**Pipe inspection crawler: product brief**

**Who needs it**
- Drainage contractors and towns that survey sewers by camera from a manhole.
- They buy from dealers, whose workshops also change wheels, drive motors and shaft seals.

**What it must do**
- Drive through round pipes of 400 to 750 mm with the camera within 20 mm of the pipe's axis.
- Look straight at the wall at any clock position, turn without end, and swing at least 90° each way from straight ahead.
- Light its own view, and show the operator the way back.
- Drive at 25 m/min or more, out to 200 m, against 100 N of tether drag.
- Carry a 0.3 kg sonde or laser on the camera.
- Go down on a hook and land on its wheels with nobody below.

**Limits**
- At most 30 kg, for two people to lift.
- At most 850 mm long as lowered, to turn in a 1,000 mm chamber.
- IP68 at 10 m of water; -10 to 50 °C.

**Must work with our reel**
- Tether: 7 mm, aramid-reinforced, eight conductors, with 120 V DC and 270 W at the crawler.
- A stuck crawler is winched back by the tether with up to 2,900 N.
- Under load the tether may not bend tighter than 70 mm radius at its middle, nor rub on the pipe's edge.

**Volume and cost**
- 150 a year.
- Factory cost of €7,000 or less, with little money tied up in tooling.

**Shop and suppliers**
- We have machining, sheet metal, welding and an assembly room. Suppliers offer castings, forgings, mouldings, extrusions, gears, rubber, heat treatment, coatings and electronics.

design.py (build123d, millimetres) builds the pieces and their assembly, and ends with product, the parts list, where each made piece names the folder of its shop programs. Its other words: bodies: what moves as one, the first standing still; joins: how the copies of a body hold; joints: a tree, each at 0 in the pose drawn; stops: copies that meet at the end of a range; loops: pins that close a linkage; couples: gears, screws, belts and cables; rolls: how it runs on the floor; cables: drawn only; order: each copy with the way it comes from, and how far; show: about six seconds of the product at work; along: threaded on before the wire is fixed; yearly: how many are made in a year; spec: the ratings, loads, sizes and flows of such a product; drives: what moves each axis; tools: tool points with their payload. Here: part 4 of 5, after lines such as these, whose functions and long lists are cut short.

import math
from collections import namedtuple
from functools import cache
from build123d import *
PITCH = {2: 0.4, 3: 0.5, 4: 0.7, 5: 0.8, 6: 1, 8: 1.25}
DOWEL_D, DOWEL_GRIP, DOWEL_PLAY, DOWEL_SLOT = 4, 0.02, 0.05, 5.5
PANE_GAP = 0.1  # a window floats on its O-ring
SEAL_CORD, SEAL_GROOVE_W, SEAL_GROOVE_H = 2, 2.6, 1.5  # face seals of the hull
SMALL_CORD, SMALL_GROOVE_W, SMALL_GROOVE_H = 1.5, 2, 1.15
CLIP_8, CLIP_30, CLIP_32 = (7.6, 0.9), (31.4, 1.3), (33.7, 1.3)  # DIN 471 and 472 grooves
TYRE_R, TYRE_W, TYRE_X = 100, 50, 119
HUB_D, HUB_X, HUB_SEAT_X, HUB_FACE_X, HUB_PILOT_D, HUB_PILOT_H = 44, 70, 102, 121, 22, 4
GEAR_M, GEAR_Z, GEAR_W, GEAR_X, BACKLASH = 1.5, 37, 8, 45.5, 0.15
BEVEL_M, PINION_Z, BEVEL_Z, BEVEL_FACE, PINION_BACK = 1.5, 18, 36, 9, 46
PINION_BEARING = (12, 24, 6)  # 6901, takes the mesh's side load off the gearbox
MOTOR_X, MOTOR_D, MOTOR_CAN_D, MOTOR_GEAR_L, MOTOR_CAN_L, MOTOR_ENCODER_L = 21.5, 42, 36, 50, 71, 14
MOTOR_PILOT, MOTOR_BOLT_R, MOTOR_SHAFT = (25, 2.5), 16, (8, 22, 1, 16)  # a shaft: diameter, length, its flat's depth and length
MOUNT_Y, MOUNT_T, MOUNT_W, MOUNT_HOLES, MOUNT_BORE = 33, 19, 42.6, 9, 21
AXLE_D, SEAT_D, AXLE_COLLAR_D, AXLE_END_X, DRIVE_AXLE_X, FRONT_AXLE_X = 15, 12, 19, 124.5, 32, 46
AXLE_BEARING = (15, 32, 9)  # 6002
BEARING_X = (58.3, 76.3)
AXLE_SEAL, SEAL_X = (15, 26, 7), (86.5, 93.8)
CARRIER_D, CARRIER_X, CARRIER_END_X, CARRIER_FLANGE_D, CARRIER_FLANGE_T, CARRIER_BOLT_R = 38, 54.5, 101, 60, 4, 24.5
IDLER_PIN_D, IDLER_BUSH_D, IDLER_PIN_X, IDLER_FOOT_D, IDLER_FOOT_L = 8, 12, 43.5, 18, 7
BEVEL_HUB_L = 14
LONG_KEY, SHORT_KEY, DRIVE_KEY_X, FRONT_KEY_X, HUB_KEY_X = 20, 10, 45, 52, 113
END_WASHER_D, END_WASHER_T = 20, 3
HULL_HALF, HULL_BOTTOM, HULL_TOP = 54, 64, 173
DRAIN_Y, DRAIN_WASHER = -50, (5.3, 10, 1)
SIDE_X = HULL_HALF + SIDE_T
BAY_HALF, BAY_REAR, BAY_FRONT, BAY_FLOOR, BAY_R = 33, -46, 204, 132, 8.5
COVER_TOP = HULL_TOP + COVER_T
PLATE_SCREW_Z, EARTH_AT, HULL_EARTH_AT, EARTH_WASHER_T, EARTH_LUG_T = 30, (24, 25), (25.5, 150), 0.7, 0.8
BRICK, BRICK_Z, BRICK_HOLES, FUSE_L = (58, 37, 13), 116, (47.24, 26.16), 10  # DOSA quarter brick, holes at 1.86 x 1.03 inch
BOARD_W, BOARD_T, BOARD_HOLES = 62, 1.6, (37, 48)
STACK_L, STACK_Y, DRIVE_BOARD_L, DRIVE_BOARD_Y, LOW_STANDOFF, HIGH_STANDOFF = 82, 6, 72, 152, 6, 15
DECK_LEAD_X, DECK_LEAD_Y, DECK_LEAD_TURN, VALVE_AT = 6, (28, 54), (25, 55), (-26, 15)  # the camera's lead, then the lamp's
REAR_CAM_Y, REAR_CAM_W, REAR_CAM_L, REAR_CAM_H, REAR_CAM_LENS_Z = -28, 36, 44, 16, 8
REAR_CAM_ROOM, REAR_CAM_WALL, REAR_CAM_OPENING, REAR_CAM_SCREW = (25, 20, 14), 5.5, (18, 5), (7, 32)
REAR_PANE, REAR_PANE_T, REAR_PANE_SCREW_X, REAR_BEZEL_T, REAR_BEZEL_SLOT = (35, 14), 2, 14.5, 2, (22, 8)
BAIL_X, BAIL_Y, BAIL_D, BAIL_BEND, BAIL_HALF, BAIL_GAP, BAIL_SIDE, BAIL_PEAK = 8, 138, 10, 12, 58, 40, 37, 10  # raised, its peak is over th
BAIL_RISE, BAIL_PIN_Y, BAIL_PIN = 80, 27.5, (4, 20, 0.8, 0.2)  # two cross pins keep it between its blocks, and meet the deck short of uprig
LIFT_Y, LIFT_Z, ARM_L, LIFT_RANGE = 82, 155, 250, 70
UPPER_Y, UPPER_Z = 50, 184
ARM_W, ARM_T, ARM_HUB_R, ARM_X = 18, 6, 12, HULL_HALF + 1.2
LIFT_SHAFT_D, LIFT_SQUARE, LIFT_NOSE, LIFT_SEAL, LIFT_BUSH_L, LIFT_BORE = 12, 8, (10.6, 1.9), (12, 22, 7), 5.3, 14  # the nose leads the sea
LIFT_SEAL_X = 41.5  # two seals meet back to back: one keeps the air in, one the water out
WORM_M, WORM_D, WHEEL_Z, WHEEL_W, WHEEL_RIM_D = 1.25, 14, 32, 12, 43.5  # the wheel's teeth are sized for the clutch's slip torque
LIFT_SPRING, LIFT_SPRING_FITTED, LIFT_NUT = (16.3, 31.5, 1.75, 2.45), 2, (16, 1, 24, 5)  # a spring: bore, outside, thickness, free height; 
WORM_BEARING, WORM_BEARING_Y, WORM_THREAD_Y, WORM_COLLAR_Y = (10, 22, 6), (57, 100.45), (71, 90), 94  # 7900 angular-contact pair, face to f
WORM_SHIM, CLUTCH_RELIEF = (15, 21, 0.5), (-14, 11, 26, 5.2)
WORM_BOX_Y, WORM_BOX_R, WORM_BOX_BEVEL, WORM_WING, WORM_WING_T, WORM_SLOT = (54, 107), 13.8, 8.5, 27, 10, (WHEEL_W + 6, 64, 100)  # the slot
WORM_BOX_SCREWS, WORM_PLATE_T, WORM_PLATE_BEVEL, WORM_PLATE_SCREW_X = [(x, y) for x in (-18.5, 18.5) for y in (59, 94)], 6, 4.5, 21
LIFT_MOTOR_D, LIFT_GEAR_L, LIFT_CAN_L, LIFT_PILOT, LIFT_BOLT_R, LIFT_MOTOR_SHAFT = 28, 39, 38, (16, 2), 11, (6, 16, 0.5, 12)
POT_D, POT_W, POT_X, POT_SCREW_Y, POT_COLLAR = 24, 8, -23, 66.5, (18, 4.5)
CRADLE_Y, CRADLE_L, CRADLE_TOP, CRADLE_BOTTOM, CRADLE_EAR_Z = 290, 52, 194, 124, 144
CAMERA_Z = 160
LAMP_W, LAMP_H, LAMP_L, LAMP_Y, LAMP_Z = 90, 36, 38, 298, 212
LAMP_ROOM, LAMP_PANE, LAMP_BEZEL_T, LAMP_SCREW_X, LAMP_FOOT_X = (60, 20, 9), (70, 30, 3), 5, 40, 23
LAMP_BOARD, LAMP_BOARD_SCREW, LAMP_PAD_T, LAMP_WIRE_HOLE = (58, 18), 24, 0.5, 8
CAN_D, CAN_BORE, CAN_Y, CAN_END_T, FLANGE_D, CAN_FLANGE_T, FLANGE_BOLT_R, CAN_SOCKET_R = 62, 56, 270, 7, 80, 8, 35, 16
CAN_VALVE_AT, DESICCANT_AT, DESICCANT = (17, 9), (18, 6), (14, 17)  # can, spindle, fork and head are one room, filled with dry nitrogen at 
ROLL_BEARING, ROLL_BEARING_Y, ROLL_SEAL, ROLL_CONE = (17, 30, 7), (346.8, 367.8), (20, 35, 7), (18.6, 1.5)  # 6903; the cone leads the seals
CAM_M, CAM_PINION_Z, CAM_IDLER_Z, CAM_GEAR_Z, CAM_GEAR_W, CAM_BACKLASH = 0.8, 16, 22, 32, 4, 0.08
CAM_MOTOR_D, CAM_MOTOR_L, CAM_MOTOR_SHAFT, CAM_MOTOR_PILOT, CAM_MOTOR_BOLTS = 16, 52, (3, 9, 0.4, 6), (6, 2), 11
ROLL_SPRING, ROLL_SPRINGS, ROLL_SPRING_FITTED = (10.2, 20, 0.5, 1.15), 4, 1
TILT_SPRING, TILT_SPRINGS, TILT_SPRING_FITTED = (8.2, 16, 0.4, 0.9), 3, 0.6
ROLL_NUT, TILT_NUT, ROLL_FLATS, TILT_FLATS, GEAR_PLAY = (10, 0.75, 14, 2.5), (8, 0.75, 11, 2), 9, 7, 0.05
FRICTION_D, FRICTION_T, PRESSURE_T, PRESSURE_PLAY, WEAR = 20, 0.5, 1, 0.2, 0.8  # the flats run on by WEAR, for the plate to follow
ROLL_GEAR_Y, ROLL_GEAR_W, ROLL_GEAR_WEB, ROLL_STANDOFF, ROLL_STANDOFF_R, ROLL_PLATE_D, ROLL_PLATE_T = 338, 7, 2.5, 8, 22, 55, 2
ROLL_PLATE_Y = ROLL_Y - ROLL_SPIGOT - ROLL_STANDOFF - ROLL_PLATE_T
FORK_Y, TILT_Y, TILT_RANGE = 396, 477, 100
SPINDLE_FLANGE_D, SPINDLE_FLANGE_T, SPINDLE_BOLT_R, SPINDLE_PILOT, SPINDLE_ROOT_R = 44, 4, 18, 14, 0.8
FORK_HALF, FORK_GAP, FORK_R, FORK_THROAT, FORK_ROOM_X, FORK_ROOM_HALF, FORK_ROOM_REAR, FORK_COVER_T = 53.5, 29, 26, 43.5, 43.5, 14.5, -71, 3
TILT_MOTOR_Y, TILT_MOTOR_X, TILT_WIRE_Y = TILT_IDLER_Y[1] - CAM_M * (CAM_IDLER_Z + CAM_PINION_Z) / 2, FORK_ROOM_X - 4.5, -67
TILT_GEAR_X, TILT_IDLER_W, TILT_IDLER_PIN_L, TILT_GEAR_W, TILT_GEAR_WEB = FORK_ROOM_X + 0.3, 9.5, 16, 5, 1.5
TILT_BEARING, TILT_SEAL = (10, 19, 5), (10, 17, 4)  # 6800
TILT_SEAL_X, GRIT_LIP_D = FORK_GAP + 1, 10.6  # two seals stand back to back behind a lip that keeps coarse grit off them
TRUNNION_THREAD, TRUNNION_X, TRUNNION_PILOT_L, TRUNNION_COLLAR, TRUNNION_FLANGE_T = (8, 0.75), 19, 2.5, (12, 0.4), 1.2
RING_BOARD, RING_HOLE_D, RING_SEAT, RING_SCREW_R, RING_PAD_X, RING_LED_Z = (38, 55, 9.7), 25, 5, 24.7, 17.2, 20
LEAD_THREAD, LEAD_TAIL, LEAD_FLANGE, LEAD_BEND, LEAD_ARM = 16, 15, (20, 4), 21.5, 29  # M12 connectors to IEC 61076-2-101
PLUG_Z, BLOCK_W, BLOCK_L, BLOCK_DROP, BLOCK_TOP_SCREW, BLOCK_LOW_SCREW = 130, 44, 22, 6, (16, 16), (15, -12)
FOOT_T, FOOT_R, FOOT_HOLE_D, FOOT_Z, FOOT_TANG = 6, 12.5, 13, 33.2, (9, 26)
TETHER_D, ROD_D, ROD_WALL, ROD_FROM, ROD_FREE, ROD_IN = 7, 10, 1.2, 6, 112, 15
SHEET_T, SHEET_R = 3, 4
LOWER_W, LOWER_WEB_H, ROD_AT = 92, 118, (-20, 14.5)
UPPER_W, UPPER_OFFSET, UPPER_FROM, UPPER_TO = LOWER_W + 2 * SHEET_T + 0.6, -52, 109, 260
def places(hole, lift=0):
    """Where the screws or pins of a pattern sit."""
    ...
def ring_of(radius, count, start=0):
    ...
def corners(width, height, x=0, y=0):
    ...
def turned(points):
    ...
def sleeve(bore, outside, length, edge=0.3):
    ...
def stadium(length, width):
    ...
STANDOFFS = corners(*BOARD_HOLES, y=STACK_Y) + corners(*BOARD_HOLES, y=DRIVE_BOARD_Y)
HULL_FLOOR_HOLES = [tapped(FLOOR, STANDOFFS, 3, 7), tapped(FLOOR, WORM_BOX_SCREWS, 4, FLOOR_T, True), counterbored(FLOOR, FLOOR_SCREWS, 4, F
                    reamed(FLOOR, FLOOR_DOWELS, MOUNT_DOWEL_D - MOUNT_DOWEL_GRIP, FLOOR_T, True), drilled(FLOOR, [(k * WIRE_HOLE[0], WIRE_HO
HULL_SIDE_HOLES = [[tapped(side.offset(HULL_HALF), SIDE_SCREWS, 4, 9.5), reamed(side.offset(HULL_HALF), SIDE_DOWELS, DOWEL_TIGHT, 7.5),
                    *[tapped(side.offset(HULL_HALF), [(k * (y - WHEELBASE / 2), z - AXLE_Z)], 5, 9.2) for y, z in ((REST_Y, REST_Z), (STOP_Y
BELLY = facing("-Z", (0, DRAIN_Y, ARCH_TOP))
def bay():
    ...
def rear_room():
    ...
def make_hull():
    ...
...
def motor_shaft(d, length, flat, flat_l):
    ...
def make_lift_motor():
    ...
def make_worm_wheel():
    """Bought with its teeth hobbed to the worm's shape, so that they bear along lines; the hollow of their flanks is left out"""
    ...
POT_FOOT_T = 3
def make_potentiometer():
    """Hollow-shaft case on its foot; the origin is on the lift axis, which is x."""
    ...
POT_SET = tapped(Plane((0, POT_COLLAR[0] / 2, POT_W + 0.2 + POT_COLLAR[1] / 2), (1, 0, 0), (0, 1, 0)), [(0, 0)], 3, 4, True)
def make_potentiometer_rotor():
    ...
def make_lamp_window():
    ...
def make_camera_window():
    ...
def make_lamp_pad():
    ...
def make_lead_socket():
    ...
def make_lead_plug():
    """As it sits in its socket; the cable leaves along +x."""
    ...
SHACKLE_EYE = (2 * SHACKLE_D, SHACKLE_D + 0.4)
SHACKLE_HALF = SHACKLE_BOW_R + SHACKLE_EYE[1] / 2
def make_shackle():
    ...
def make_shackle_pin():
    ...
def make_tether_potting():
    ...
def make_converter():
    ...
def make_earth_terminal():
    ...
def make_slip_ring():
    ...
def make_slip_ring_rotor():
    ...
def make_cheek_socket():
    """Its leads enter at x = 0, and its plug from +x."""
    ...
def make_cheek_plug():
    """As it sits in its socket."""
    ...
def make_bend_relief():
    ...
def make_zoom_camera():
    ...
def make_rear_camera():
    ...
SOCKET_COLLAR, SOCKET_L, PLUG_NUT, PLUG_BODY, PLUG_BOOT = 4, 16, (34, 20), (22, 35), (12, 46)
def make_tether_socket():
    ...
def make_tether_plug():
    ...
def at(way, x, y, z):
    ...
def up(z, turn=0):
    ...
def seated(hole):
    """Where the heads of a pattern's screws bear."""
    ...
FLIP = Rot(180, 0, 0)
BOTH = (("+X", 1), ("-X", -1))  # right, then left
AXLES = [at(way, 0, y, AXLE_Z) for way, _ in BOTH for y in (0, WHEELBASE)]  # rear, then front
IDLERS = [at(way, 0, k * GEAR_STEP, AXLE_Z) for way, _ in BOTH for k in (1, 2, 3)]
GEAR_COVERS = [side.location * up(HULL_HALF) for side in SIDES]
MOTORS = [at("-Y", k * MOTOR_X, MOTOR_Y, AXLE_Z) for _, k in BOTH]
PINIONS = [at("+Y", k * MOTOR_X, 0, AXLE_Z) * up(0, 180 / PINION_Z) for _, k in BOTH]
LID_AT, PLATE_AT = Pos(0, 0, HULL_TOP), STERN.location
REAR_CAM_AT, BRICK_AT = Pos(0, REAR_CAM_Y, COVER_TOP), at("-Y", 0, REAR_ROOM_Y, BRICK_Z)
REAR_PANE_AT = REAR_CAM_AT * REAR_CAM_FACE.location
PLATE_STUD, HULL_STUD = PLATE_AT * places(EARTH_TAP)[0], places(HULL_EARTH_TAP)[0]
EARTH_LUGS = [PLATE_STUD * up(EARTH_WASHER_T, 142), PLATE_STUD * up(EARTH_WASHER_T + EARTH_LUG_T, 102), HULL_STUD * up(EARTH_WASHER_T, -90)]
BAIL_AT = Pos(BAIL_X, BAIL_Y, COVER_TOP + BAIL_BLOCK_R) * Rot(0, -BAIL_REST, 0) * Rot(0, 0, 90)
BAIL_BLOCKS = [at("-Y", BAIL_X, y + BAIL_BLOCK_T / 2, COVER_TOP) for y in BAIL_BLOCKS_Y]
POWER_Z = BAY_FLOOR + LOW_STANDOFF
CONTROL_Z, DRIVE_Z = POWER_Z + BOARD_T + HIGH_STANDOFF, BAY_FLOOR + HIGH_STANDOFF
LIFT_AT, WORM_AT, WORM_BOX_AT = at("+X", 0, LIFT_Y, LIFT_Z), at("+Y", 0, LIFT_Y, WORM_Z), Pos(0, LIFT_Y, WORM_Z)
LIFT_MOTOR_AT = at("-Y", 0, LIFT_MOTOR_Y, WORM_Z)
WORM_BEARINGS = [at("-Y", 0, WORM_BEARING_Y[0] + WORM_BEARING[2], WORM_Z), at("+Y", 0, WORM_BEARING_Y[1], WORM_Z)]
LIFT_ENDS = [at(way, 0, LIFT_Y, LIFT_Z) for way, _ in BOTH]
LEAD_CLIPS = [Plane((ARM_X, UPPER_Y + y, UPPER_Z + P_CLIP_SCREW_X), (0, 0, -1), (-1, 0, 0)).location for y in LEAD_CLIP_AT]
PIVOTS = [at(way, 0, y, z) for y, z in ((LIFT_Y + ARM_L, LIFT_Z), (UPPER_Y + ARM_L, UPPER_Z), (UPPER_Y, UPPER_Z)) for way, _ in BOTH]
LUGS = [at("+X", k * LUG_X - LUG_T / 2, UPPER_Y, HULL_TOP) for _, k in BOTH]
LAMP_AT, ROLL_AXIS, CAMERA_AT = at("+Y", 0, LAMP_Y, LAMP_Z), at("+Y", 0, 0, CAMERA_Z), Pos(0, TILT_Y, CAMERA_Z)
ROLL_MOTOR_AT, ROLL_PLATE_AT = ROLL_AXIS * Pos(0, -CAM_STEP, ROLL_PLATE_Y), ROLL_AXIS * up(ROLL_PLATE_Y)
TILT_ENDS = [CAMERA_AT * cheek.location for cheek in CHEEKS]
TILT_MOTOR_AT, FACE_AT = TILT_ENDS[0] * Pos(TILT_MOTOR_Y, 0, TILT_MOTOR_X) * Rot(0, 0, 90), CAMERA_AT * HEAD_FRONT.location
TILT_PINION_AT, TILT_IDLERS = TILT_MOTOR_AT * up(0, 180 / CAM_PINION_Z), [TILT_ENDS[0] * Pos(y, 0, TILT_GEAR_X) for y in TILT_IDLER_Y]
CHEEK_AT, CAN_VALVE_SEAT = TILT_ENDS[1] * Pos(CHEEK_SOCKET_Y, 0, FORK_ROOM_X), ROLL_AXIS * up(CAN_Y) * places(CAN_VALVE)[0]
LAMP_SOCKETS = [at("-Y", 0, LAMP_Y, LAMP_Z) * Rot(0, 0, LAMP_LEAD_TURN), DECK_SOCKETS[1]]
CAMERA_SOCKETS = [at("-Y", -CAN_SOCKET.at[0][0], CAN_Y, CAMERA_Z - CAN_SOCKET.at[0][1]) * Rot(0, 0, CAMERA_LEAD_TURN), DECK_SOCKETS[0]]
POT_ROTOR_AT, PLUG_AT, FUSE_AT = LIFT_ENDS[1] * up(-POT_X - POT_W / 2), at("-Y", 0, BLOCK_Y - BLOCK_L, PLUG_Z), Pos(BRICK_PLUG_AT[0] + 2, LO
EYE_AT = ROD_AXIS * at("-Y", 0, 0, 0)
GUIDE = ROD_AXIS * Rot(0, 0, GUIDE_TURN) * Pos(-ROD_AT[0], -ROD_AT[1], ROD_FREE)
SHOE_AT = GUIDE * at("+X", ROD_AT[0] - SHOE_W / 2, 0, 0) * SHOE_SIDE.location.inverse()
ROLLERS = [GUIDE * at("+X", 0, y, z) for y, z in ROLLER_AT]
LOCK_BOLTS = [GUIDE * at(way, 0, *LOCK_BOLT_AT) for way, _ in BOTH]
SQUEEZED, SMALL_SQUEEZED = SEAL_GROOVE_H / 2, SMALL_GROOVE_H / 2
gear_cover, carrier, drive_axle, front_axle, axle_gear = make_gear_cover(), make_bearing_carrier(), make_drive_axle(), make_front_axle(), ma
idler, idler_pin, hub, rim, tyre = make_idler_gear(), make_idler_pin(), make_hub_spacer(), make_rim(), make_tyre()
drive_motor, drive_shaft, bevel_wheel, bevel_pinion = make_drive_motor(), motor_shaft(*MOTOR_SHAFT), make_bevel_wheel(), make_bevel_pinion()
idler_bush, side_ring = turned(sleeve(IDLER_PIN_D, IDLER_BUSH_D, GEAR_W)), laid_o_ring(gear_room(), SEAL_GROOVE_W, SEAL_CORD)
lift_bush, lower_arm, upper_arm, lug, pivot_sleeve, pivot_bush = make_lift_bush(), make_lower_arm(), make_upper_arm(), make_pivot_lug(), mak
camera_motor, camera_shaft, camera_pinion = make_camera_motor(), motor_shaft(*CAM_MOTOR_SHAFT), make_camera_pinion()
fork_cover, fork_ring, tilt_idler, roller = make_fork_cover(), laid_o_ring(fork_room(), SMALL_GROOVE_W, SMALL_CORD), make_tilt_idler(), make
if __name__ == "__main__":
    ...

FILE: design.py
    mount_dowel, earth_terminal, earth_washer, bail_block = make_mount_dowel(), make_earth_terminal(), make_serrated_washer(), make_bail_block()
    lead_clip, clip_liner, lift_spring = make_lead_clip(), make_lead_clip_liner(), disc_spring(*LIFT_SPRING[:3], LIFT_SPRING_FITTED)
    roll_washer, tilt_washer, (worm_inner, worm_outer) = washer(ROLL_SPRING[0], FRICTION_D, FRICTION_T), washer(TILT_SPRING[0], FRICTION_D, FRICTION_T), thrust_rings(*WORM_BEARING)
    roll_spring, tilt_spring, fill_valve = disc_spring(*ROLL_SPRING[:3], ROLL_SPRING_FITTED), disc_spring(*TILT_SPRING[:3], TILT_SPRING_FITTED), make_fill_valve()
    bail_pin = turned(sleeve(BAIL_PIN[0] - 2 * BAIL_PIN[2], *BAIL_PIN[:2], edge=BAIL_PIN[3]))
    end_washer, mount, lead_socket, lead_plug, roller_sleeve = make_end_washer(), make_motor_mount(), make_lead_socket(), make_lead_plug(), make_roller_sleeve()
    axle_ends = [a * up(x) * FLIP for a, x in zip(AXLES, 2 * (GEAR_X - BEVEL_HUB_L, GEAR_X))] + [a * up(HUB_FACE_X + HUB_PILOT_H) for a in AXLES] + [e * up(ARM_X + ARM_T) for e in LIFT_ENDS]
    assembly = Compound(children=[
        Location() * make_hull(),  # Hull-1
        BELLY.location * washer(*DRAIN_WASHER),  # Drain washer-1
        BELLY.location * up(DRAIN_WASHER[2]) * button_screw(5, 8),  # Drain screw with thread lock-1
        *[p * gear_cover for p in GEAR_COVERS],  # Gear cover
        *[p * up(SQUEEZED) * side_ring for p in GEAR_COVERS],  # Gear cover O-ring
        *[p * q * cap_screw(4, 12) for p in GEAR_COVERS for q in seated(GEAR_COVER_SCREWS)],  # Gear cover screw
        *[q * dowel(DOWEL_D, 12) for holes in HULL_SIDE_HOLES for q in places(holes[1], -7)],  # Gear cover dowel
        LID_AT * make_top_cover(),  # Top cover-1
        LID_AT * up(SQUEEZED) * laid_o_ring(bay(), SEAL_GROOVE_W, SEAL_CORD),  # Top cover O-ring-1
        *[LID_AT * q * flat_screw(4, 16) for q in places(TOP_COVER_SCREWS)],  # Top cover screw
        BAIL_AT * make_lifting_bail(),  # Lifting bail-1
        *[BAIL_AT * q * bail_pin for holes in (BAIL_PIN_HOLES, BAIL_HOOK_HOLES) for q in places(holes, -BAIL_D)],  # Bail pin
        *[p * bail_block for p in BAIL_BLOCKS],  # Bail block
        *[p * q * cap_screw(4, 12) for p in BAIL_BLOCKS for q in places(BAIL_BLOCK_HOLES)],  # Bail screw with thread lock
        *[p * fill_valve for p in (Pos(*VALVE_AT, COVER_TOP), CAN_VALVE_SEAT)],  # Fill valve
        REAR_CAM_AT * make_rear_camera_block(),  # Rear camera block-1
        REAR_PANE_AT * up(-SMALL_SQUEEZED) * laid_o_ring(stadium(*REAR_CAM_OPENING), SMALL_GROOVE_W, SMALL_CORD),  # Rear window O-ring-1
        REAR_PANE_AT * make_rear_window(),  # Rear window-1
        REAR_PANE_AT * up(REAR_PANE_T) * make_rear_bezel(),  # Rear bezel-1
        *[REAR_CAM_AT * q * cap_screw(2, 8) for q in places(REAR_PANE_TAPS, REAR_PANE_T + REAR_BEZEL_T)],  # Rear bezel screw
        REAR_CAM_AT * Pos(0, REAR_CAM_WALL, REAR_CAM_LENS_Z) * make_rear_camera(),  # Rear camera-1
        REAR_CAM_AT * up(SMALL_SQUEEZED) * laid_o_ring(rear_camera_seal(), SMALL_GROOVE_W, SMALL_CORD),  # Rear camera O-ring-1
        *[LID_AT * q * flat_screw(4, 16) for q in places(TOP_COVER_UNDER)],  # Rear camera screw
        PLATE_AT * make_rear_plate(),  # Rear plate-1
        PLATE_AT * up(SQUEEZED) * laid_o_ring(rear_room(), SEAL_GROOVE_W, SEAL_CORD),  # Rear plate O-ring-1
        *[PLATE_AT * q * flat_screw(4, 16) for q in places(REAR_PLATE_HOLES[0])],  # Rear plate screw
        *[p * earth_washer for p in (PLATE_STUD, HULL_STUD)],  # Earth washer
        *[p * earth_terminal for p in EARTH_LUGS],  # Earth terminal
        *[p * up(EARTH_LUG_T) * cap_screw(4, 8) for p in EARTH_LUGS[1:]],  # Earth screw

        *[p * mount for p in MOTORS],  # Motor mount
        *[q * cap_screw(4, 12) for q in seated(HULL_FLOOR_HOLES[2])],  # Mount screw with thread lock
        *[q * mount_dowel for q in places(HULL_FLOOR_HOLES[3], -16)],  # Mount dowel
        *[p * drive_motor for p in MOTORS],  # Drive motor
        *[p * up(0, -180 / PINION_Z) * drive_shaft for p in MOTORS],  # Drive motor shaft
        *[p * q * cap_screw(4, 25) for p in MOTORS for q in places(MOTOR_SCREWS)],  # Drive motor screw with thread lock
        *[p * bevel_pinion for p in PINIONS],  # Bevel pinion
        *[p * up(MOUNT_Y) * inner_ring(*PINION_BEARING) for p in PINIONS],  # Pinion bearing inner ring
        *[p * up(MOUNT_Y) * outer_ring(*PINION_BEARING) for p in PINIONS],  # Pinion bearing outer ring
        *[a * up(MOTOR_X) * bevel_wheel for a in AXLES[::2]],  # Bevel wheel
        *[a * up(DRIVE_AXLE_X) * drive_axle for a in AXLES[::2]],  # Drive axle
        *[a * up(FRONT_AXLE_X) * front_axle for a in AXLES[1::2]],  # Front axle
        *[a * key_seat(DRIVE_KEY_X).location * key(LONG_KEY) for a in AXLES[::2]],  # Drive key
        *[a * key_seat(FRONT_KEY_X).location * key(SHORT_KEY) for a in AXLES[1::2]],  # Front key
        *[a * up(GEAR_X) * axle_gear for a in AXLES],  # Axle gear
        *[a * up(CARRIER_X) * carrier for a in AXLES],  # Bearing carrier
        *[a * up(CARRIER_X) * q * flat_screw(4, 10) for a in AXLES for q in places(CARRIER_SCREWS)],  # Carrier screw with thread lock
        *[a * up(SIDE_X - SMALL_SQUEEZED) * o_ring(CARRIER_D, SMALL_CORD) for a in AXLES],  # Carrier O-ring
        *[a * up(x) * inner_ring(*AXLE_BEARING) for a in AXLES for x in BEARING_X],  # Axle bearing inner ring
        *[a * up(x) * outer_ring(*AXLE_BEARING) for a in AXLES for x in BEARING_X],  # Axle bearing outer ring
        *[a * up(BEARING_X[0] - 1.25) * circlip(CLIP_32[0], -3.2, 1.2) for a in AXLES],  # Carrier circlip
        *[a * q * lip_seal(*AXLE_SEAL) for a in AXLES for q in (up(SEAL_X[0] + AXLE_SEAL[2]) * FLIP, up(SEAL_X[1]))],  # Axle seal
        *[p * up(GEAR_X) * idler for p in IDLERS],  # Idler gear
        *[p * up(GEAR_X) * idler_bush for p in IDLERS],  # Idler bush
        *[p * up(IDLER_PIN_X) * idler_pin for p in IDLERS],  # Idler pin
        *[p * up(IDLER_CLIP_X + 0.05) * circlip(CLIP_8[0], 1.5, 0.8) for p in IDLERS],  # Idler circlip
        *[a * key_seat(HUB_KEY_X).location * key(LONG_KEY) for a in AXLES],  # Hub key
        *[a * up(HUB_X) * hub for a in AXLES],  # Hub spacer
        *[p * end_washer for p in axle_ends],  # End washer
        *[p * up(END_WASHER_T) * cap_screw(5, 12) for p in axle_ends],  # End screw with thread lock
        *[a * up(TYRE_X) * rim for a in AXLES],  # Rim
        *[a * up(TYRE_X) * tyre for a in AXLES],  # Tyre
        *[a * up(TYRE_X) * q * cap_screw(5, 16) for a in AXLES for q in places(RIM_BOLTS)],  # Wheel screw with thread lock

        WORM_BOX_AT * make_worm_housing(),  # Worm housing-1
        *[WORM_BOX_AT * q * cap_screw(4, 20) for q in places(WORM_BOX_HOLES[0])],  # Worm housing screw
        WORM_AT * make_worm(),  # Worm-1
        *[p * worm_inner for p in WORM_BEARINGS],  # Worm bearing inner ring
        *[p * worm_outer for p in WORM_BEARINGS],  # Worm bearing outer ring
        WORM_AT * up(WORM_BEARING_Y[1] + WORM_BEARING[2] - LIFT_Y) * washer(*WORM_SHIM),  # Worm shim-1
        LIFT_MOTOR_AT * make_lift_motor_plate(),  # Lift motor plate-1
        *[LIFT_MOTOR_AT * q * flat_screw(3, 10) for q in places(LIFT_MOTOR_SCREWS)],  # Lift motor screw with thread lock
        *[WORM_BOX_AT * q * cap_screw(4, 12) for q in places(WORM_BOX_TAPS, WORM_PLATE_T)],  # Motor plate screw
        LIFT_MOTOR_AT * make_lift_motor(),  # Lift motor-1
        LIFT_MOTOR_AT * motor_shaft(*LIFT_MOTOR_SHAFT),  # Lift motor shaft-1
        LIFT_AT * up(-WHEEL_W / 2) * make_worm_wheel(),  # Worm wheel-1
        LIFT_AT * make_lift_clutch_hub(),  # Lift clutch hub-1
        LIFT_AT * up(CLUTCH_PLATE_X) * make_lift_clutch_plate(),  # Lift clutch plate-1
        *[LIFT_ENDS[1] * up(k * LIFT_SPRING[2] - CLUTCH_PLATE_X) * lift_spring for k in (0, 1)],  # Lift clutch spring
        LIFT_ENDS[1] * up(-CLUTCH_NUT_X) * round_nut(*LIFT_NUT),  # Lift clutch nut with thread lock-1
        Pos(WHEEL_PIN_X, LIFT_Y, LIFT_Z - 10) * turned(sleeve(2.4, 4, 20)),  # Wheel pin-1
        LIFT_AT * make_lift_shaft(),  # Lift shaft-1
        Pos(POT_X, LIFT_Y, LIFT_Z) * make_potentiometer(),  # Lift potentiometer-1
        POT_ROTOR_AT * make_potentiometer_rotor(),  # Lift potentiometer rotor-1
        POT_ROTOR_AT * places(POT_SET, -0.02)[0] * set_screw(3, 3),  # Rotor set screw with thread lock-1
        Pos(POT_X, POT_SCREW_Y, BAY_FLOOR + WORM_WING_T + POT_FOOT_T) * cap_screw(3, 10),  # Potentiometer screw-1
        *[e * q * lip_seal(*LIFT_SEAL) for e in LIFT_ENDS for q in (up(LIFT_SEAL_X) * FLIP, up(LIFT_SEAL_X + 0.1))],  # Lift seal
        *[e * up(HULL_HALF - LIFT_BUSH_L) * lift_bush for e in LIFT_ENDS],  # Lift bush
        *[at("+X", x, LIFT_Y, LIFT_Z) * lower_arm for x in (ARM_X, -ARM_X - ARM_T)],  # Lower arm
        *[at("+X", x, UPPER_Y, UPPER_Z) * upper_arm for x in (ARM_X, -ARM_X - ARM_T)],  # Upper arm
        *[p * lead_clip for p in LEAD_CLIPS],  # Lead clip
        *[p * clip_liner for p in LEAD_CLIPS],  # Lead clip liner
        *[p * Pos(P_CLIP_SCREW_X, 0, P_CLIP_LEGS) * button_screw(5, 8) for p in LEAD_CLIPS],  # Clip screw with thread lock
        *[q * cap_screw(5, 8) for holes in HULL_SIDE_HOLES for q in places(holes[2])],  # Rest screw with thread lock
        *[q * cap_screw(5, 8) for holes in HULL_SIDE_HOLES for q in places(holes[3])],  # Stop screw with thread lock
        *[p * lug for p in LUGS],  # Pivot lug
        *[p * q * cap_screw(4, 12) for p in LUGS for q in places(LUG_HOLES)],  # Lug screw
        *[p * up(ARM_X) * FLIP * pivot_bush for p in PIVOTS],  # Pivot bush
        *[p * up(HULL_HALF) * pivot_sleeve for p in PIVOTS],  # Pivot sleeve
        *[p * up(HULL_HALF + PIVOT_END) * flat_screw(5, 16) for p in PIVOTS],  # Pivot screw with thread lock
        Pos(0, CRADLE_Y, CAMERA_Z) * make_cradle(),  # Cradle-1
        LAMP_AT * make_lamp_housing(),  # Lamp housing-1
        *[LAMP_AT * q * cap_screw(4, 20) for q in seated(LAMP_FOOT_HOLES)],  # Lamp screw
        LAMP_AT * up(LAMP_FLOOR) * make_lamp_pad(),  # Lamp thermal pad-1
        LAMP_AT * up(LAMP_FLOOR + LAMP_PAD_T) * make_lamp_board(),  # Lamp board-1
        *[LAMP_AT * q * cap_screw(2, 5) for q in places(LAMP_FRONT_HOLES[1], LAMP_PAD_T + BOARD_T)],  # Lamp board screw
        LAMP_AT * up(LAMP_SEAT + PANE_GAP - SMALL_SQUEEZED) * laid_o_ring(stadium(*LAMP_ROOM[:2]), SMALL_GROOVE_W, SMALL_CORD),  # Lamp O-ring-1
        LAMP_AT * up(LAMP_L - LAMP_PANE[2]) * make_lamp_window(),  # Lamp window-1
        LAMP_AT * up(LAMP_L) * make_lamp_bezel(),  # Lamp bezel-1
        *[LAMP_AT * q * button_screw(4, 12) for q in places(LAMP_FRONT_HOLES[0], LAMP_BEZEL_T)],  # Lamp bezel screw
        *[p * lead_socket for p in LAMP_SOCKETS],  # Lamp socket
        *[p * lead_plug for p in LAMP_SOCKETS],  # Lamp plug
        *[p * lead_socket for p in CAMERA_SOCKETS],  # Camera socket
        *[p * lead_plug for p in CAMERA_SOCKETS],  # Camera plug

        ROLL_AXIS * up(CAN_Y) * make_camera_can(),  # Camera can-1
        ROLL_AXIS * Pos(*DESICCANT_AT, CAN_Y + CAN_END_T) * dowel(*DESICCANT),  # Desiccant-1
        ROLL_AXIS * up(ROLL_START) * make_roll_housing(),  # Roll housing-1

        ROLL_AXIS * up(ROLL_RING_Y) * o_ring(CAN_BORE - SMALL_GROOVE_H - SMALL_CORD, SMALL_CORD),  # Can O-ring-1
        *[ROLL_AXIS * up(ROLL_START) * q * cap_screw(3, 10) for q in places(ROLL_HOLES[0])],  # Can screw
        *[ROLL_AXIS * up(ROLL_START) * q * cap_screw(4, 20) for q in places(ROLL_HOLES[1])],  # Camera locking screw
        *[ROLL_AXIS * up(y) * inner_ring(*ROLL_BEARING) for y in ROLL_BEARING_Y],  # Roll bearing inner ring
        *[ROLL_AXIS * up(y) * outer_ring(*ROLL_BEARING) for y in ROLL_BEARING_Y],  # Roll bearing outer ring
        ROLL_AXIS * up(ROLL_BEARING_Y[0] + ROLL_BEARING[2]) * make_roll_spacer(),  # Roll spacer-1
        ROLL_AXIS * up(ROLL_CLIP_Y - 1.25) * circlip(CLIP_30[0], -3, 1.2),  # Roll circlip-1
        *[ROLL_AXIS * up(ROLL_SEAL_Y + ROLL_SEAL[2]) * q * lip_seal(*ROLL_SEAL) for q in (FLIP, up(0.1))],  # Roll seal
        ROLL_AXIS * up(SPINDLE_Y) * make_spindle(),  # Spindle-1
        ROLL_AXIS * up(ROLL_GEAR_Y) * make_roll_gear(),  # Roll gear-1
        *[ROLL_AXIS * up(y) * roll_washer for y in (ROLL_HUB_Y, ROLL_WEB_Y - FRICTION_T)],  # Roll friction washer
        ROLL_AXIS * up(ROLL_PRESSURE_Y) * make_roll_pressure_plate(),  # Roll pressure plate-1
        *[ROLL_AXIS * up(ROLL_PRESSURE_Y) * FLIP * q * roll_spring for q in in_series(ROLL_SPRINGS, ROLL_SPRING_FITTED)],  # Roll clutch spring
        ROLL_AXIS * up(ROLL_NUT_Y) * FLIP * round_nut(*ROLL_NUT),  # Roll clutch nut with thread lock-1
        *[ROLL_AXIS * up(ROLL_START) * q * standoff(ROLL_STANDOFF) for q in places(ROLL_POST_TAPS)],  # Roll standoff
        ROLL_PLATE_AT * make_roll_motor_plate(),  # Roll motor plate-1
        *[ROLL_PLATE_AT * Pos(x, y) * FLIP * cap_screw(3, 6) for x, y in ROLL_POSTS],  # Roll plate screw
        *[p * camera_motor for p in (ROLL_MOTOR_AT, TILT_MOTOR_AT)],  # Camera motor
        *[p * camera_shaft for p in (ROLL_MOTOR_AT * up(0, 180 / CAM_PINION_Z), TILT_PINION_AT)],  # Camera motor shaft
        *[p * Pos(x, y, ROLL_PLATE_T) * cap_screw(2, 5) for p in (ROLL_MOTOR_AT, TILT_MOTOR_AT) for x, y in ring_of(CAM_MOTOR_BOLTS / 2, 2)],  # Camera motor screw with thread lock
        *[p * camera_pinion for p in (ROLL_MOTOR_AT * up(ROLL_GEAR_Y - ROLL_PLATE_Y, 180 / CAM_PINION_Z), TILT_PINION_AT * up(TILT_GEAR_X - TILT_MOTOR_X))],  # Camera pinion
        ROLL_PLATE_AT * make_slip_ring(),  # Slip ring-1
        ROLL_PLATE_AT * up(-5.8) * make_slip_ring_rotor(),  # Slip ring rotor-1
        *[ROLL_PLATE_AT * Pos(x, y, -2) * FLIP * cap_screw(2, 4) for x, y in SLIP_RING_SCREWS.at],  # Slip ring screw
        CAMERA_AT * make_fork(),  # Fork-1
        ROLL_AXIS * up(FORK_Y + SMALL_SQUEEZED) * o_ring(SPINDLE_PILOT, SMALL_CORD),  # Spindle O-ring-1
        *[ROLL_AXIS * up(SPINDLE_Y) * q * flat_screw(3, 10) for q in places(SPINDLE_SCREWS)],  # Spindle screw with thread lock
        *[e * up(FORK_HALF) * fork_cover for e in TILT_ENDS],  # Fork cover
        *[e * up(FORK_HALF - SMALL_SQUEEZED) * fork_ring for e in TILT_ENDS],  # Fork O-ring
        *[e * up(FORK_HALF) * q * flat_screw(3, 8) for e in TILT_ENDS for q in places(FORK_COVER_SCREWS)],  # Fork cover screw
        *[e * up(FORK_ROOM_X - TILT_BEARING[2]) * inner_ring(*TILT_BEARING) for e in TILT_ENDS],  # Tilt bearing inner ring
        *[e * up(FORK_ROOM_X - TILT_BEARING[2]) * outer_ring(*TILT_BEARING) for e in TILT_ENDS],  # Tilt bearing outer ring
        TILT_ENDS[0] * up(TRUNNION_X) * make_drive_trunnion(),  # Drive trunnion-1
        TILT_ENDS[1] * up(TRUNNION_X) * make_wire_trunnion(),  # Wire trunnion-1
        *[e * up(TILT_SEAL_X + TILT_SEAL[2]) * q * lip_seal(*TILT_SEAL) for e in TILT_ENDS for q in (FLIP, up(0.1))],  # Tilt seal
        CHEEK_AT * make_cheek_socket(),  # Cheek socket-1
        CHEEK_AT * make_cheek_plug(),  # Cheek plug-1
        TILT_ENDS[0] * up(TILT_HUB_X) * make_tilt_gear(),  # Tilt gear-1
        *[TILT_ENDS[0] * up(x) * tilt_washer for x in (TILT_FLANGE_X, TILT_PRESSURE_X - FRICTION_T)],  # Tilt friction washer
        TILT_ENDS[0] * up(TILT_PRESSURE_X) * make_tilt_pressure_plate(),  # Tilt pressure plate-1
        *[TILT_ENDS[0] * up(TILT_PRESSURE_X + PRESSURE_T) * q * tilt_spring for q in in_series(TILT_SPRINGS, TILT_SPRING_FITTED)],  # Tilt clutch spring
        TILT_ENDS[0] * up(TILT_NUT_X) * round_nut(*TILT_NUT),  # Tilt clutch nut with thread lock-1
        *[p * up(0, turn) * tilt_idler for p, turn in zip(TILT_IDLERS, (180 / CAM_IDLER_Z, 0))],  # Tilt idler
        *[p * up(TILT_IDLER_W - TILT_IDLER_PIN_L - 0.3) * dowel(DOWEL_D, TILT_IDLER_PIN_L) for p in TILT_IDLERS],  # Tilt idler pin
        CAMERA_AT * make_head(),  # Head-1
        FACE_AT * up(-RING_SEAT) * make_ring_light_board(),  # Ring light board-1
        FACE_AT * up(-RING_SEAT) * make_zoom_camera(),  # Zoom camera-1
        *[FACE_AT * Pos(x, y, BOARD_T - RING_SEAT) * cap_screw(2, 5) for x, y in CAMERA_SCREWS + RING_SCREWS],  # Ring light screw
        FACE_AT * up(BOARD_T - RING_SEAT) * make_lens_hood(),  # Lens hood-1
        FACE_AT * up(PANE_GAP - SMALL_SQUEEZED) * laid_o_ring(ring_seat(), SMALL_GROOVE_W, SMALL_CORD),  # Window O-ring-1
        FACE_AT * up(PANE_GAP) * make_camera_window(),  # Camera window-1
        FACE_AT * make_bezel(),  # Bezel-1
        *[FACE_AT * q * flat_screw(3, 10) for q in places(BEZEL_HOLES)],  # Bezel screw

        FUSE_AT * dowel(3.6, FUSE_L),  # Tether fuse-1
        BRICK_AT * make_converter(),  # Converter-1
        *[BRICK_AT * Pos(x, y, BRICK[2]) * cap_screw(3, 20) for x, y in corners(*BRICK_HOLES)],  # Converter screw
        *[Pos(x, y, BAY_FLOOR) * standoff(LOW_STANDOFF) for x, y in STANDOFFS[:4]],  # Low standoff
        *[Pos(x, y, z) * standoff(HIGH_STANDOFF) for (x, y), z in zip(STANDOFFS, 4 * [POWER_Z + BOARD_T] + 4 * [BAY_FLOOR])],  # High standoff
        Pos(0, STACK_Y, POWER_Z) * make_power_board(),  # Power board-1
        Pos(0, STACK_Y, CONTROL_Z) * make_control_board(),  # Control board-1
        Pos(0, DRIVE_BOARD_Y, DRIVE_Z) * make_drive_board(),  # Drive board-1
        *[Pos(x, y, z + BOARD_T) * cap_screw(3, 6) for (x, y), z in zip(STANDOFFS, 4 * [CONTROL_Z] + 4 * [DRIVE_Z])],  # Board screw

        BLOCK_AT * make_connector_block(),  # Connector block-1
        PLUG_AT * up(-BLOCK_L - SMALL_SQUEEZED) * o_ring(BLOCK_SEAL_D + 0.5, SMALL_CORD),  # Block O-ring-1
        *[BLOCK_AT * q * cap_screw(5, 20) for q in seated(BLOCK_HOLES[0])],  # Block screw with thread lock
        PLUG_AT * make_tether_socket(),  # Tether socket-1
        PLUG_AT * make_tether_plug(),  # Tether plug-1
        TOW_AT * make_shackle(),  # Shackle-1
        TOW_AT * at("+X", 0, 0, 0) * make_shackle_pin(),  # Shackle pin with thread lock-1
        TOW_AT * at("+X", -FOOT_T / 2, 0, FOOT_Z) * make_bridle_foot(),  # Bridle foot-1
        *[ROD_AXIS * Pos(k * STAY_SPREAD, 0, -STAY_DROP) * Rot(0, k * STAY_LEAN, 0) * make_bridle_stay() for _, k in BOTH],  # Bridle stay
        EYE_AT * make_tether_eye(),  # Tether eye-1
        ROD_AXIS * make_tether_cone(),  # Tether cone-1
        ROD_AXIS * make_tether_potting(),  # Tether potting-1
        ROD_AXIS * up(ROD_FROM) * make_guide_rod(),  # Guide rod-1
        ROD_AXIS * up(ROD_FREE + BOOT_FROM) * make_bend_relief(),  # Bend relief-1
        GUIDE * Pos(ROD_AT[0], SHEET_T) * make_rod_block(),  # Rod block-1
        *[GUIDE * at("-Y", ROD_AT[0] + x, 0, z) * button_screw(4, 12) for x, z in ROD_BLOCK_AT],  # Rod block screw with thread lock
        GUIDE * make_lower_guide_frame(),  # Lower guide frame-1
        GUIDE * make_upper_guide_frame(),  # Upper guide frame-1
        SHOE_AT * make_guide_shoe(),  # Guide shoe-1
        *[SHOE_AT * q * button_screw(4, 12) for q in places(SHOE_TAPS, SHEET_T)],  # Shoe screw with thread lock
        *[p * roller_sleeve for p in ROLLERS],  # Roller sleeve
        *[p * roller for p in ROLLERS],  # Guide roller
        ROLLERS[0] * up(LOWER_W / 2) * cap_screw(6, 100),  # Lower roller bolt-1
        ROLLERS[1] * up(UPPER_W / 2) * cap_screw(6, 110),  # Upper roller bolt-1
        *[p * up(UPPER_W / 2) * cap_screw(6, 16) for p in LOCK_BOLTS],  # Frame bolt
        *[p * up(x) * FLIP * lock_nut(6) for p, x in zip(ROLLERS[1:] + LOCK_BOLTS, (-UPPER_W / 2, *2 * [LOWER_W / 2 - SHEET_T]))],  # Frame nut
        ROLLERS[0] * up(-LOWER_W / 2, 90) * FLIP * make_wing_nut(),  # Roller wing nut-1
    ])


# ================================================================ the product
ALU, STAINLESS, FREE_CUTTING = "aluminium 6061-T6", "stainless steel 316", "stainless steel 303"
SILVER, STEEL = "silver anodised aluminium", "stainless steel"
MADE = {
    "Hull": (ALU, SILVER), "Gear cover": (ALU, SILVER), "Top cover": (ALU, "grey anodised aluminium"), "Rear plate": (ALU, SILVER), "Rear camera block": (ALU, SILVER),
    "Rear window": ("acrylic", "clear"), "Motor mount": (ALU, SILVER), "Bearing carrier": (STAINLESS, STEEL), "Drive axle": ("stainless steel 420", STEEL),
    "Front axle": ("stainless steel 420", STEEL), "Axle gear": ("case-hardening steel 16MnCr5", "steel"), "Idler gear": ("case-hardening steel 16MnCr5", "steel"),
    "Idler pin": (FREE_CUTTING, STEEL), "Hub spacer": (STAINLESS, STEEL), "Rim": (ALU, SILVER), "Tyre": ("rubber NR", "black rubber"),
    "Worm housing": (ALU, SILVER), "Worm": ("alloy steel 42CrMo4", "steel"), "Lift clutch hub": ("alloy steel 42CrMo4", "steel"), "Lift motor plate": (ALU, SILVER),
    "Lift shaft": ("stainless steel 420", STEEL), "Lift bush": ("acetal (POM)", "black plastic"), "Lower arm": (STAINLESS, STEEL), "Upper arm": (STAINLESS, STEEL), "Pivot lug": (ALU, SILVER),
    "Pivot sleeve": (STAINLESS, STEEL), "Cradle": (ALU, SILVER), "Lamp housing": (ALU, SILVER), "Lamp bezel": (STAINLESS, STEEL),
    "Camera can": (ALU, SILVER), "Roll housing": (ALU, SILVER), "Roll motor plate": (STAINLESS, STEEL), "Spindle": ("stainless steel 420", STEEL), "Roll gear": ("brass C360", "brass"),
    "Tilt gear": ("brass C360", "brass"), "Tilt idler": ("brass C360", "brass"), "Camera pinion": (FREE_CUTTING, STEEL), "Fork": (ALU, SILVER), "Fork cover": (ALU, SILVER),
    "Drive trunnion": ("stainless steel 420", STEEL), "Wire trunnion": ("stainless steel 420", STEEL), "Head": (ALU, SILVER), "Bezel": (ALU, "black anodised aluminium"),
    "Power board": ("FR4", "green"), "Control board": ("FR4", "green"), "Drive board": ("FR4", "green"), "Lamp board": ("FR4", "white"), "Ring light board": ("FR4", "white"),
    "Connector block": (ALU, SILVER), "Bridle foot": (STAINLESS, STEEL), "Bridle stay": (STAINLESS, STEEL), "Tether eye": (STAINLESS, STEEL), "Guide rod": (STAINLESS, STEEL),
    "Rod block": ("acetal (POM)", "white plastic"), "Lower guide frame": ("aluminium 5052-H32", "white paint"), "Upper guide frame": ("aluminium 5052-H32", "white paint"),
    "Guide roller": ("acetal (POM)", "white plastic"), "Roller sleeve": (STAINLESS, STEEL), "End washer": (STAINLESS, STEEL),
    "Lift clutch plate": ("stainless steel 420", STEEL), "Lifting bail": (STAINLESS, STEEL), "Bail block": (ALU, SILVER), "Rear bezel": (STAINLESS, STEEL),
    "Roll spacer": (FREE_CUTTING, STEEL), "Lens hood": ("foam", "black foam"), "Tether cone": (STAINLESS, STEEL), "Guide shoe": ("acetal (POM)", "black plastic"),
    "Roll pressure plate": ("stainless spring steel 301", STEEL), "Tilt pressure plate": ("stainless spring steel 301", STEEL)}
(END_SCREW, PIVOT_SCREW, WHEEL_SCREW, CARRIER_SCREW, MOUNT_SCREW, DRIVE_MOTOR_SCREW, LIFT_MOTOR_SCREW, CAMERA_MOTOR_SCREW, REST_SCREW, ROTOR_SCREW, SPINDLE_SCREW, BLOCK_SCREW,
 ROD_BLOCK_SCREW, BAIL_SCREW, CLIP_SCREW, STOP_SCREW, SHOE_SCREW, DRAIN_SCREW) = [f"{place} screw with thread lock" for place in (
     "End", "Pivot", "Wheel", "Carrier", "Mount", "Drive motor", "Lift motor", "Camera motor", "Rest", "Rotor set", "Spindle", "Block", "Rod block", "Bail", "Clip", "Stop", "Shoe", "Drain")]
LIFT_CLUTCH_NUT, ROLL_CLUTCH_NUT, TILT_CLUTCH_NUT = [f"{place} clutch nut with thread lock" for place in ("Lift", "Roll", "Tilt")]
SHACKLE_PIN = "Shackle pin with thread lock"
STAINLESS_FASTENERS = {
    "ISO4762 M2x4": ["Slip ring screw"], "ISO4762 M2x5": ["Lamp board screw", CAMERA_MOTOR_SCREW, "Ring light screw"], "ISO4762 M2x8": ["Rear bezel screw"], "ISO4762 M3x6": ["Roll plate screw", "Board screw"],
    "ISO4762 M3x10": ["Potentiometer screw", "Can screw"], "ISO4762 M3x20": ["Converter screw"], "ISO4762 M4x8": ["Earth screw"],
    "ISO4762 M4x12": ["Gear cover screw", "Motor plate screw", "Lug screw", MOUNT_SCREW, BAIL_SCREW], "ISO4762 M4x20": ["Worm housing screw", "Lamp screw", "Camera locking screw"],
    "ISO4762 M4x25": [DRIVE_MOTOR_SCREW], "ISO4762 M5x8": [REST_SCREW, STOP_SCREW], "ISO4762 M5x12": [END_SCREW], "ISO4762 M5x16": [WHEEL_SCREW], "ISO4762 M5x20": [BLOCK_SCREW],
    "ISO4762 M6x16": ["Frame bolt"], "ISO4762 M6x100": ["Lower roller bolt"], "ISO4762 M6x110": ["Upper roller bolt"],
    "ISO10642 M3x8": ["Fork cover screw"], "ISO10642 M3x10": [LIFT_MOTOR_SCREW, SPINDLE_SCREW, "Bezel screw"], "ISO10642 M4x10": [CARRIER_SCREW],
    "ISO10642 M4x16": ["Top cover screw", "Rear camera screw", "Rear plate screw"], "ISO10642 M5x16": [PIVOT_SCREW], "ISO7380 M4x12": ["Lamp bezel screw", ROD_BLOCK_SCREW, SHOE_SCREW],
    "ISO7380 M5x8": [CLIP_SCREW, DRAIN_SCREW], "ISO4026 M3x3": [ROTOR_SCREW], "ISO7040 M6": ["Frame nut"], "DIN315 M6": ["Roller wing nut"], "ISO2338 4x12": ["Gear cover dowel"], "ISO2338 4x16": ["Tilt idler pin"]}
O_RINGS = {"Carrier O-ring": "38x1.5", "Can O-ring": "53x1.5", "Spindle O-ring": "14x1.5", "Block O-ring": "24.5x1.5"}
FACE_SEALS = {"Gear cover O-ring": "216 x 2", "Top cover O-ring": "198 x 2", "Rear plate O-ring": "82 x 2", "Rear camera O-ring": "38 x 1.5", "Lamp O-ring": "48 x 1.5", "Fork O-ring": "70 x 1.5",
              "Window O-ring": "57 x 1.5", "Rear window O-ring": "16 x 1.5"}
BEARINGS = {"Axle": 6002, "Pinion": 6901, "Roll": 6903, "Tilt": 6800}


def thread(male, d, start, end, pitch=None):
    return {"male": male, "d": d, "pitch": pitch or PITCH[d], "from": list(start), "to": list(end)}


def face_threads(points, d, depth):
    return [thread(False, d, (x, y, 0), (x, y, -depth)) for x, y in points]


def bought(name, material, finish, grams, **more):
    return {"bought": name, "material": material, "finish": finish, "grams": grams, **more}


def standoffs(length):
    return bought(f"brass standoff M3, male-female, {length} long", "brass", "brass", round(0.2 * length + 0.2, 1),
                  threads=[thread(True, 3, (0, 0, -0.75), (0, 0, -6)), thread(False, 3, (0, 0, length), (0, 0, length - min(length - 0.5, 7)))])


def clutch_nut(d, pitch, outside, high, material, grams):
    return bought(f"slotted round nut M{d}x{pitch}, {outside} wide, {high} thick, {material}", material, "nickel", grams, threads=[thread(False, d, (0, 0, 0), (0, 0, high), pitch)])


def end_thread(nut, start, end):
    return thread(True, nut[0], (0, 0, start), (0, 0, end), nut[1])


PEG_THREAD = end_thread(TRUNNION_THREAD, 0, TRUNNION_RELIEF_X - TRUNNION_X)
MADE_THREADS = {"Wire trunnion": [PEG_THREAD], "Drive trunnion": [PEG_THREAD, end_thread(TILT_NUT, TILT_NUT_X - 1 - TRUNNION_X, TILT_END_X - TRUNNION_X)],
                "Spindle": [end_thread(ROLL_NUT, 0, ROLL_NUT_Y - SPINDLE_Y + 1.5)], "Lift clutch hub": [end_thread(LIFT_NUT, CLUTCH_END, CLUTCH_NUT_X + 1.5)],
                "Head": [thread(False, TRUNNION_THREAD[0], (k * TRUNNION_SEAT_X, 0, 0), (k * TRUNNION_X, 0, 0), TRUNNION_THREAD[1]) for _, k in BOTH]}
DRIVE_MOTOR = "planetary gear motor 42 mm, 24 V, 90 W, 74:1, 95 rpm, 5.3 N m, encoder, suppression capacitors"
LIFT_MOTOR = "planetary gear motor 28 mm, 24 V, 8 W, 189:1, 30 rpm, 1.2 N m, suppression capacitors"
CAMERA_MOTOR = "planetary gear motor 16 mm, 12 V, 2 W, 560:1, 12 rpm, 0.3 N m, encoder, suppression capacitors"
POTENTIOMETER, SLIP_RING = "hollow-shaft potentiometer 10 k, 12 mm bore, with foot and collar", "capsule slip ring 12.5 mm, 18 ways, 2 A"
CHEEK_CONNECTOR = "in-line connector pair, 2 x 8 crimp contacts at 1.25 mm, keyed and latching, 50 V, 1 A"
P_CLIP = "P-clip 12 mm, band 12 wide, rubber-lined stainless steel, M5"
LEADS = (("Lamp", "4 pins, 250 V, 4 A"), ("Camera", "17 pins, 30 V, 1.5 A"))
BOUGHT = {
    **{piece: {"bought": size, "finish": STEEL} for size, pieces in STAINLESS_FASTENERS.items() for piece in pieces},
    **{piece: {"bought": f"ORING {size}"} for piece, size in O_RINGS.items()},
    **{piece: bought(f"O-ring {size}, NBR 70", "rubber NBR", "black rubber", 1) for piece, size in FACE_SEALS.items()},
    **{f"{place} bearing {ring} ring": {"bought": f"BEARING {size}"} for place, size in BEARINGS.items() for ring in ("inner", "outer")},
    **{f"Worm bearing {ring} ring": bought("angular-contact ball bearing 7900 A5, 10 x 22 x 6, 25 degrees", "bearing steel 100Cr6", "steel", grams) for ring, grams in (("inner", 3), ("outer", 6))},
    **{piece: bought("rotary shaft seal {} x {} x {}, short-lipped pressure type for 5 bar, nbr, stainless spring".format(*size), "rubber NBR", "black rubber", grams)
       for piece, size, grams in (("Axle seal", AXLE_SEAL, 5.5), ("Lift seal", LIFT_SEAL, 4), ("Roll seal", ROLL_SEAL, 9), ("Tilt seal", TILT_SEAL, 1.2))},
    **{piece: bought(f"parallel key DIN6885 A 4 x 4 x {length}, {material}", material, "steel", 0.12 * length)
       for piece, length, material in (("Drive key", LONG_KEY, "steel C45"), ("Front key", SHORT_KEY, "steel C45"), ("Hub key", LONG_KEY, STAINLESS))},
    "Drive motor": bought(DRIVE_MOTOR, "steel", "black paint", 840, threads=face_threads(ring_of(MOTOR_BOLT_R, 4, 45), 4, 8)),
    "Drive motor shaft": bought(DRIVE_MOTOR, "steel C45", "steel", 11),
    "Lift motor": bought(LIFT_MOTOR, "steel", "zinc steel", 190, threads=face_threads(ring_of(LIFT_BOLT_R, 4, 45), 3, 5)),
    "Lift motor shaft": bought(LIFT_MOTOR, "steel C45", "steel", 5),
    "Camera motor": bought(CAMERA_MOTOR, "steel", "zinc steel", 48, threads=face_threads(ring_of(CAM_MOTOR_BOLTS / 2, 2), 2, 4.5)),
    "Camera motor shaft": bought(CAMERA_MOTOR, "steel C45", "steel", 1),
    "Bevel wheel": bought("bevel gear module 1.5, 36 teeth, 2:1, case-hardened, bore 12 with keyway", "case-hardening steel 16MnCr5", "blackened steel", 127),
    "Bevel pinion": bought("bevel gear module 1.5, 18 teeth, 2:1, case-hardened, ground journal 12, bore 8 with flat", "case-hardening steel 16MnCr5", "blackened steel", 38),
    "Carrier circlip": bought("bore circlip DIN 472 32 x 1.2, groove 33.7 x 1.3", "spring steel", "blackened spring steel", 2.3, flexible=True),
    "Roll circlip": bought("bore circlip DIN 472 30 x 1.2, groove 31.4 x 1.3", "spring steel", "blackened spring steel", 2.1, flexible=True),
    "Idler circlip": bought("shaft circlip DIN 471 8 x 0.8, groove 7.6 x 0.9", "spring steel", "blackened spring steel", 0.2, flexible=True),
    "Worm wheel": bought("throated worm wheel, module 1.25, 32 teeth, 12 wide, for a single-start 14 mm worm, centrifugally cast bronze CuAl10Fe5Ni5, bore 16", "bronze CuAl10", "bronze", 95),
    "Worm shim": bought("shim ring 15 x 21 x 0.5, steel, DIN 988", "steel strip, cold rolled", "steel", 0.7),
    "Mount dowel": bought("pull dowel DIN 7979 D, 5 x 20, with M3 thread, hardened", "bearing steel 100Cr6", "steel", 2.7),
    LIFT_CLUTCH_NUT: clutch_nut(*LIFT_NUT, "steel", 9), ROLL_CLUTCH_NUT: clutch_nut(*ROLL_NUT, "brass", 1.7), TILT_CLUTCH_NUT: clutch_nut(*TILT_NUT, "brass", 0.8),
    **{f"{place} friction washer": bought(f"friction washer {size[0]} x {FRICTION_D} x {FRICTION_T}, resin-bonded fibre", "phenolic laminate", "brown plastic", 0.2)
       for place, size in (("Roll", ROLL_SPRING), ("Tilt", TILT_SPRING))},
    "Lift clutch spring": bought("disc spring 31.5 x 16.3 x 1.75 to DIN 2093 series A, 2.45 high unloaded, drawn as squeezed", "spring steel 51CrV4", "blackened spring steel", 7.8),
    "Roll clutch spring": bought("disc spring 20 x 10.2 x 0.5 to DIN 2093 series C, 1.15 high unloaded, drawn as squeezed", "spring steel 51CrV4", "blackened spring steel", 0.9),
    "Tilt clutch spring": bought("disc spring 16 x 8.2 x 0.4 to DIN 2093 series C, 0.9 high unloaded, drawn as squeezed", "spring steel 51CrV4", "blackened spring steel", 0.5),
    "Idler bush": bought("sintered bronze bush 8 x 12 x 8", "sintered bronze SINT-A50, oil-soaked", "bronze, brass-coloured", 3.3),
    "Pivot bush": bought("flanged plain bush 8 x 10 x 5.5, flange 15, plastic", "filled pa6 with solid lubricant", "dark grey plastic", 0.4),
    "Wheel pin": bought("spring pin 4 x 20, ISO 8752", "spring steel", "oiled spring steel", 1.2),
    "Bail pin": bought("spring pin 4 x 20, ISO 8752, stainless", "stainless spring steel 301", STEEL, 1.2),
    "Drain washer": {"bought": "NYLON M5"},
    "Bend relief": bought("bend-relief boot for 7 mm cable on a 10 mm tube, 82 long, polyurethane 85 Shore A", "TPU", "light grey rubber", 4.5),
    "Desiccant": bought("desiccant canister 14 x 17, 1 g of silica gel", "PC", "white plastic", 1.6),
    "Cheek socket": bought(CHEEK_CONNECTOR, "PA6", "white plastic", 0.9), "Cheek plug": bought(CHEEK_CONNECTOR, "PA6", "white plastic", 0.6),
    "Earth terminal": bought("crimp ring lug M4 for 1 mm2, tinned", "copper", "tinned copper", 0.7),
    "Earth washer": bought("serrated lock washer DIN 6798 A 4.3, stainless", "stainless spring steel 301", STEEL, 0.15),
    "Lead clip": bought(P_CLIP, STAINLESS, STEEL, 5.9), "Lead clip liner": bought(P_CLIP, "rubber EPDM", "black rubber", 1.3, flexible=True),
    "Shackle": bought("D-shackle 6 mm, forged, working load 5.9 kN", STAINLESS, STEEL, 18, threads=[thread(False, 6, (SHACKLE_HALF - SHACKLE_EYE[1], 0, 0), (SHACKLE_HALF, 0, 0))]),
    SHACKLE_PIN: bought("screw pin of the 6 mm D-shackle", STAINLESS, STEEL, 8, threads=[thread(True, 6, (0, 0, SHACKLE_HALF - 7), (0, 0, SHACKLE_HALF))]),
    "Tether potting": bought("filled epoxy socketing resin for rope ends, 100 MPa in compression", "epoxy resin, mineral filled", "light grey plastic", 2.3),
    "Low standoff": standoffs(LOW_STANDOFF), "High standoff": standoffs(HIGH_STANDOFF), "Roll standoff": standoffs(ROLL_STANDOFF),
    **{f"{place} socket": bought(f"circular connector M12 A, {pins}, panel, M16 x 1.5 with O-ring, IP68", STAINLESS, STEEL, 20,
                                 threads=[thread(True, LEAD_THREAD, (0, 0, 0), (0, 0, -LEAD_TAIL), 1.5), thread(False, 12, (0, 0, LEAD_FLANGE[1]), (0, 0, LEAD_FLANGE[1] - 9), 1)]) for place, pins in LEADS},
    **{f"{place} plug": bought(f"circular cable plug M12 A, {pins}, angled, IP68", "stainless steel and plastic", STEEL, 30,
                               threads=[thread(True, 12, (0, 0, LEAD_FLANGE[1]), (0, 0, LEAD_FLANGE[1] - 8.5), 1)]) for place, pins in LEADS},
    "Fill valve": bought("air fill valve M8 x 1 with seal and cap, stainless", STAINLESS, "dark grey plastic", 8, threads=[thread(True, 8, (0, 0, 0), (0, 0, -7), 1)]),
    "Lift potentiometer": bought(POTENTIOMETER, "PBT-GF30", "black plastic", 9),

    "Lift potentiometer rotor": bought(POTENTIOMETER, "brass", "brass", 11, threads=[thread(False, 3, POT_SET.plane.origin, POT_SET.plane.offset(-3).origin)]),
    "Slip ring": bought(SLIP_RING, "PBT-GF30", "black plastic", 7), "Slip ring rotor": bought(SLIP_RING, "PBT-GF30", "black plastic", 2),
    "Zoom camera": bought("zoom camera block 1080p, 10x, analogue HD output, 12 V, 3 W", "aluminium and glass", "black plastic", 77, threads=face_threads(CAMERA_SCREWS, 2, 5.5)),
    "Rear camera": bought("miniature camera module with two LEDs, 12 V, 1.5 W", "plastic and glass", "black plastic", 4),
    "Camera window": bought("sight glass 64 x 47 x 3, round-cornered, toughened", "glass", "clear", 21),
    "Lamp window": bought("sight glass 70 x 30 x 3, round-ended, toughened", "glass", "clear", 14),
    "Lamp thermal pad": bought("thermal pad 0.5 thick, 3 W/m K, insulating, die cut", "silicone", "grey rubber", 1),
    "Tether fuse": bought("wire-ended fuse 3.6 x 10, T 4 A, 250 V, in shrink sleeve", "ceramic and brass", "black plastic", 0.5),
    "Converter": bought("DC-DC converter, quarter brick, 43-160 V in by keyed plug, 24 V 10 A out, 240 W", "aluminium and potting", "black plastic", 75),
    "Tether socket": bought("bulkhead connector, 8 pins, earth pin leading and bonded to the shell, keyed, M20 x 1.5 with O-ring, 250 V, 5 A, IP68", STAINLESS, STEEL, 65,
                            threads=[thread(True, 20, (0, 0, 0), (0, 0, -14), 1.5), thread(True, 24, (0, 0, SOCKET_COLLAR), (0, 0, SOCKET_L), 1.5)]),
    "Tether plug": bought("cable plug, 8 pins, keyed, with coupling nut, 250 V, 5 A, IP68", STAINLESS, STEEL, 130, threads=[thread(False, 24, (0, 0, SOCKET_COLLAR + 1), (0, 0, SOCKET_L), 1.5)])}


def one(*names):
    return [f"{name}-1" for name in names]


def some(name, first, count=1):
    return [f"{name}-{first + k}" for k in range(count)]


def spot(place, x=0, y=0, z=0):
    return [round(v, 2) for v in (place * Pos(x, y, z)).position]


def heading(place, x=0, y=0, z=1):
    return [round(v, 5) for v in (place * Pos(x, y, z)).position - place.position]


SIDE_NAMES = ("right", "left")
WHEELS = [f"{side} {end} wheel" for side in SIDE_NAMES for end in ("rear", "front")]
IDLER_NAMES = [f"{side} idler {k}" for side in SIDE_NAMES for k in (1, 2, 3)]
AXLE_COPY = ["Drive axle-1", "Front axle-1", "Drive axle-2", "Front axle-2"]
KEY_COPY = ["Drive key-1", "Front key-1", "Drive key-2", "Front key-2"]

# The worm wheel and the roll and tilt gears are listed with their shafts, though their clutches let them slip under a knock
BODIES = {
    "hull": one("Hull"),
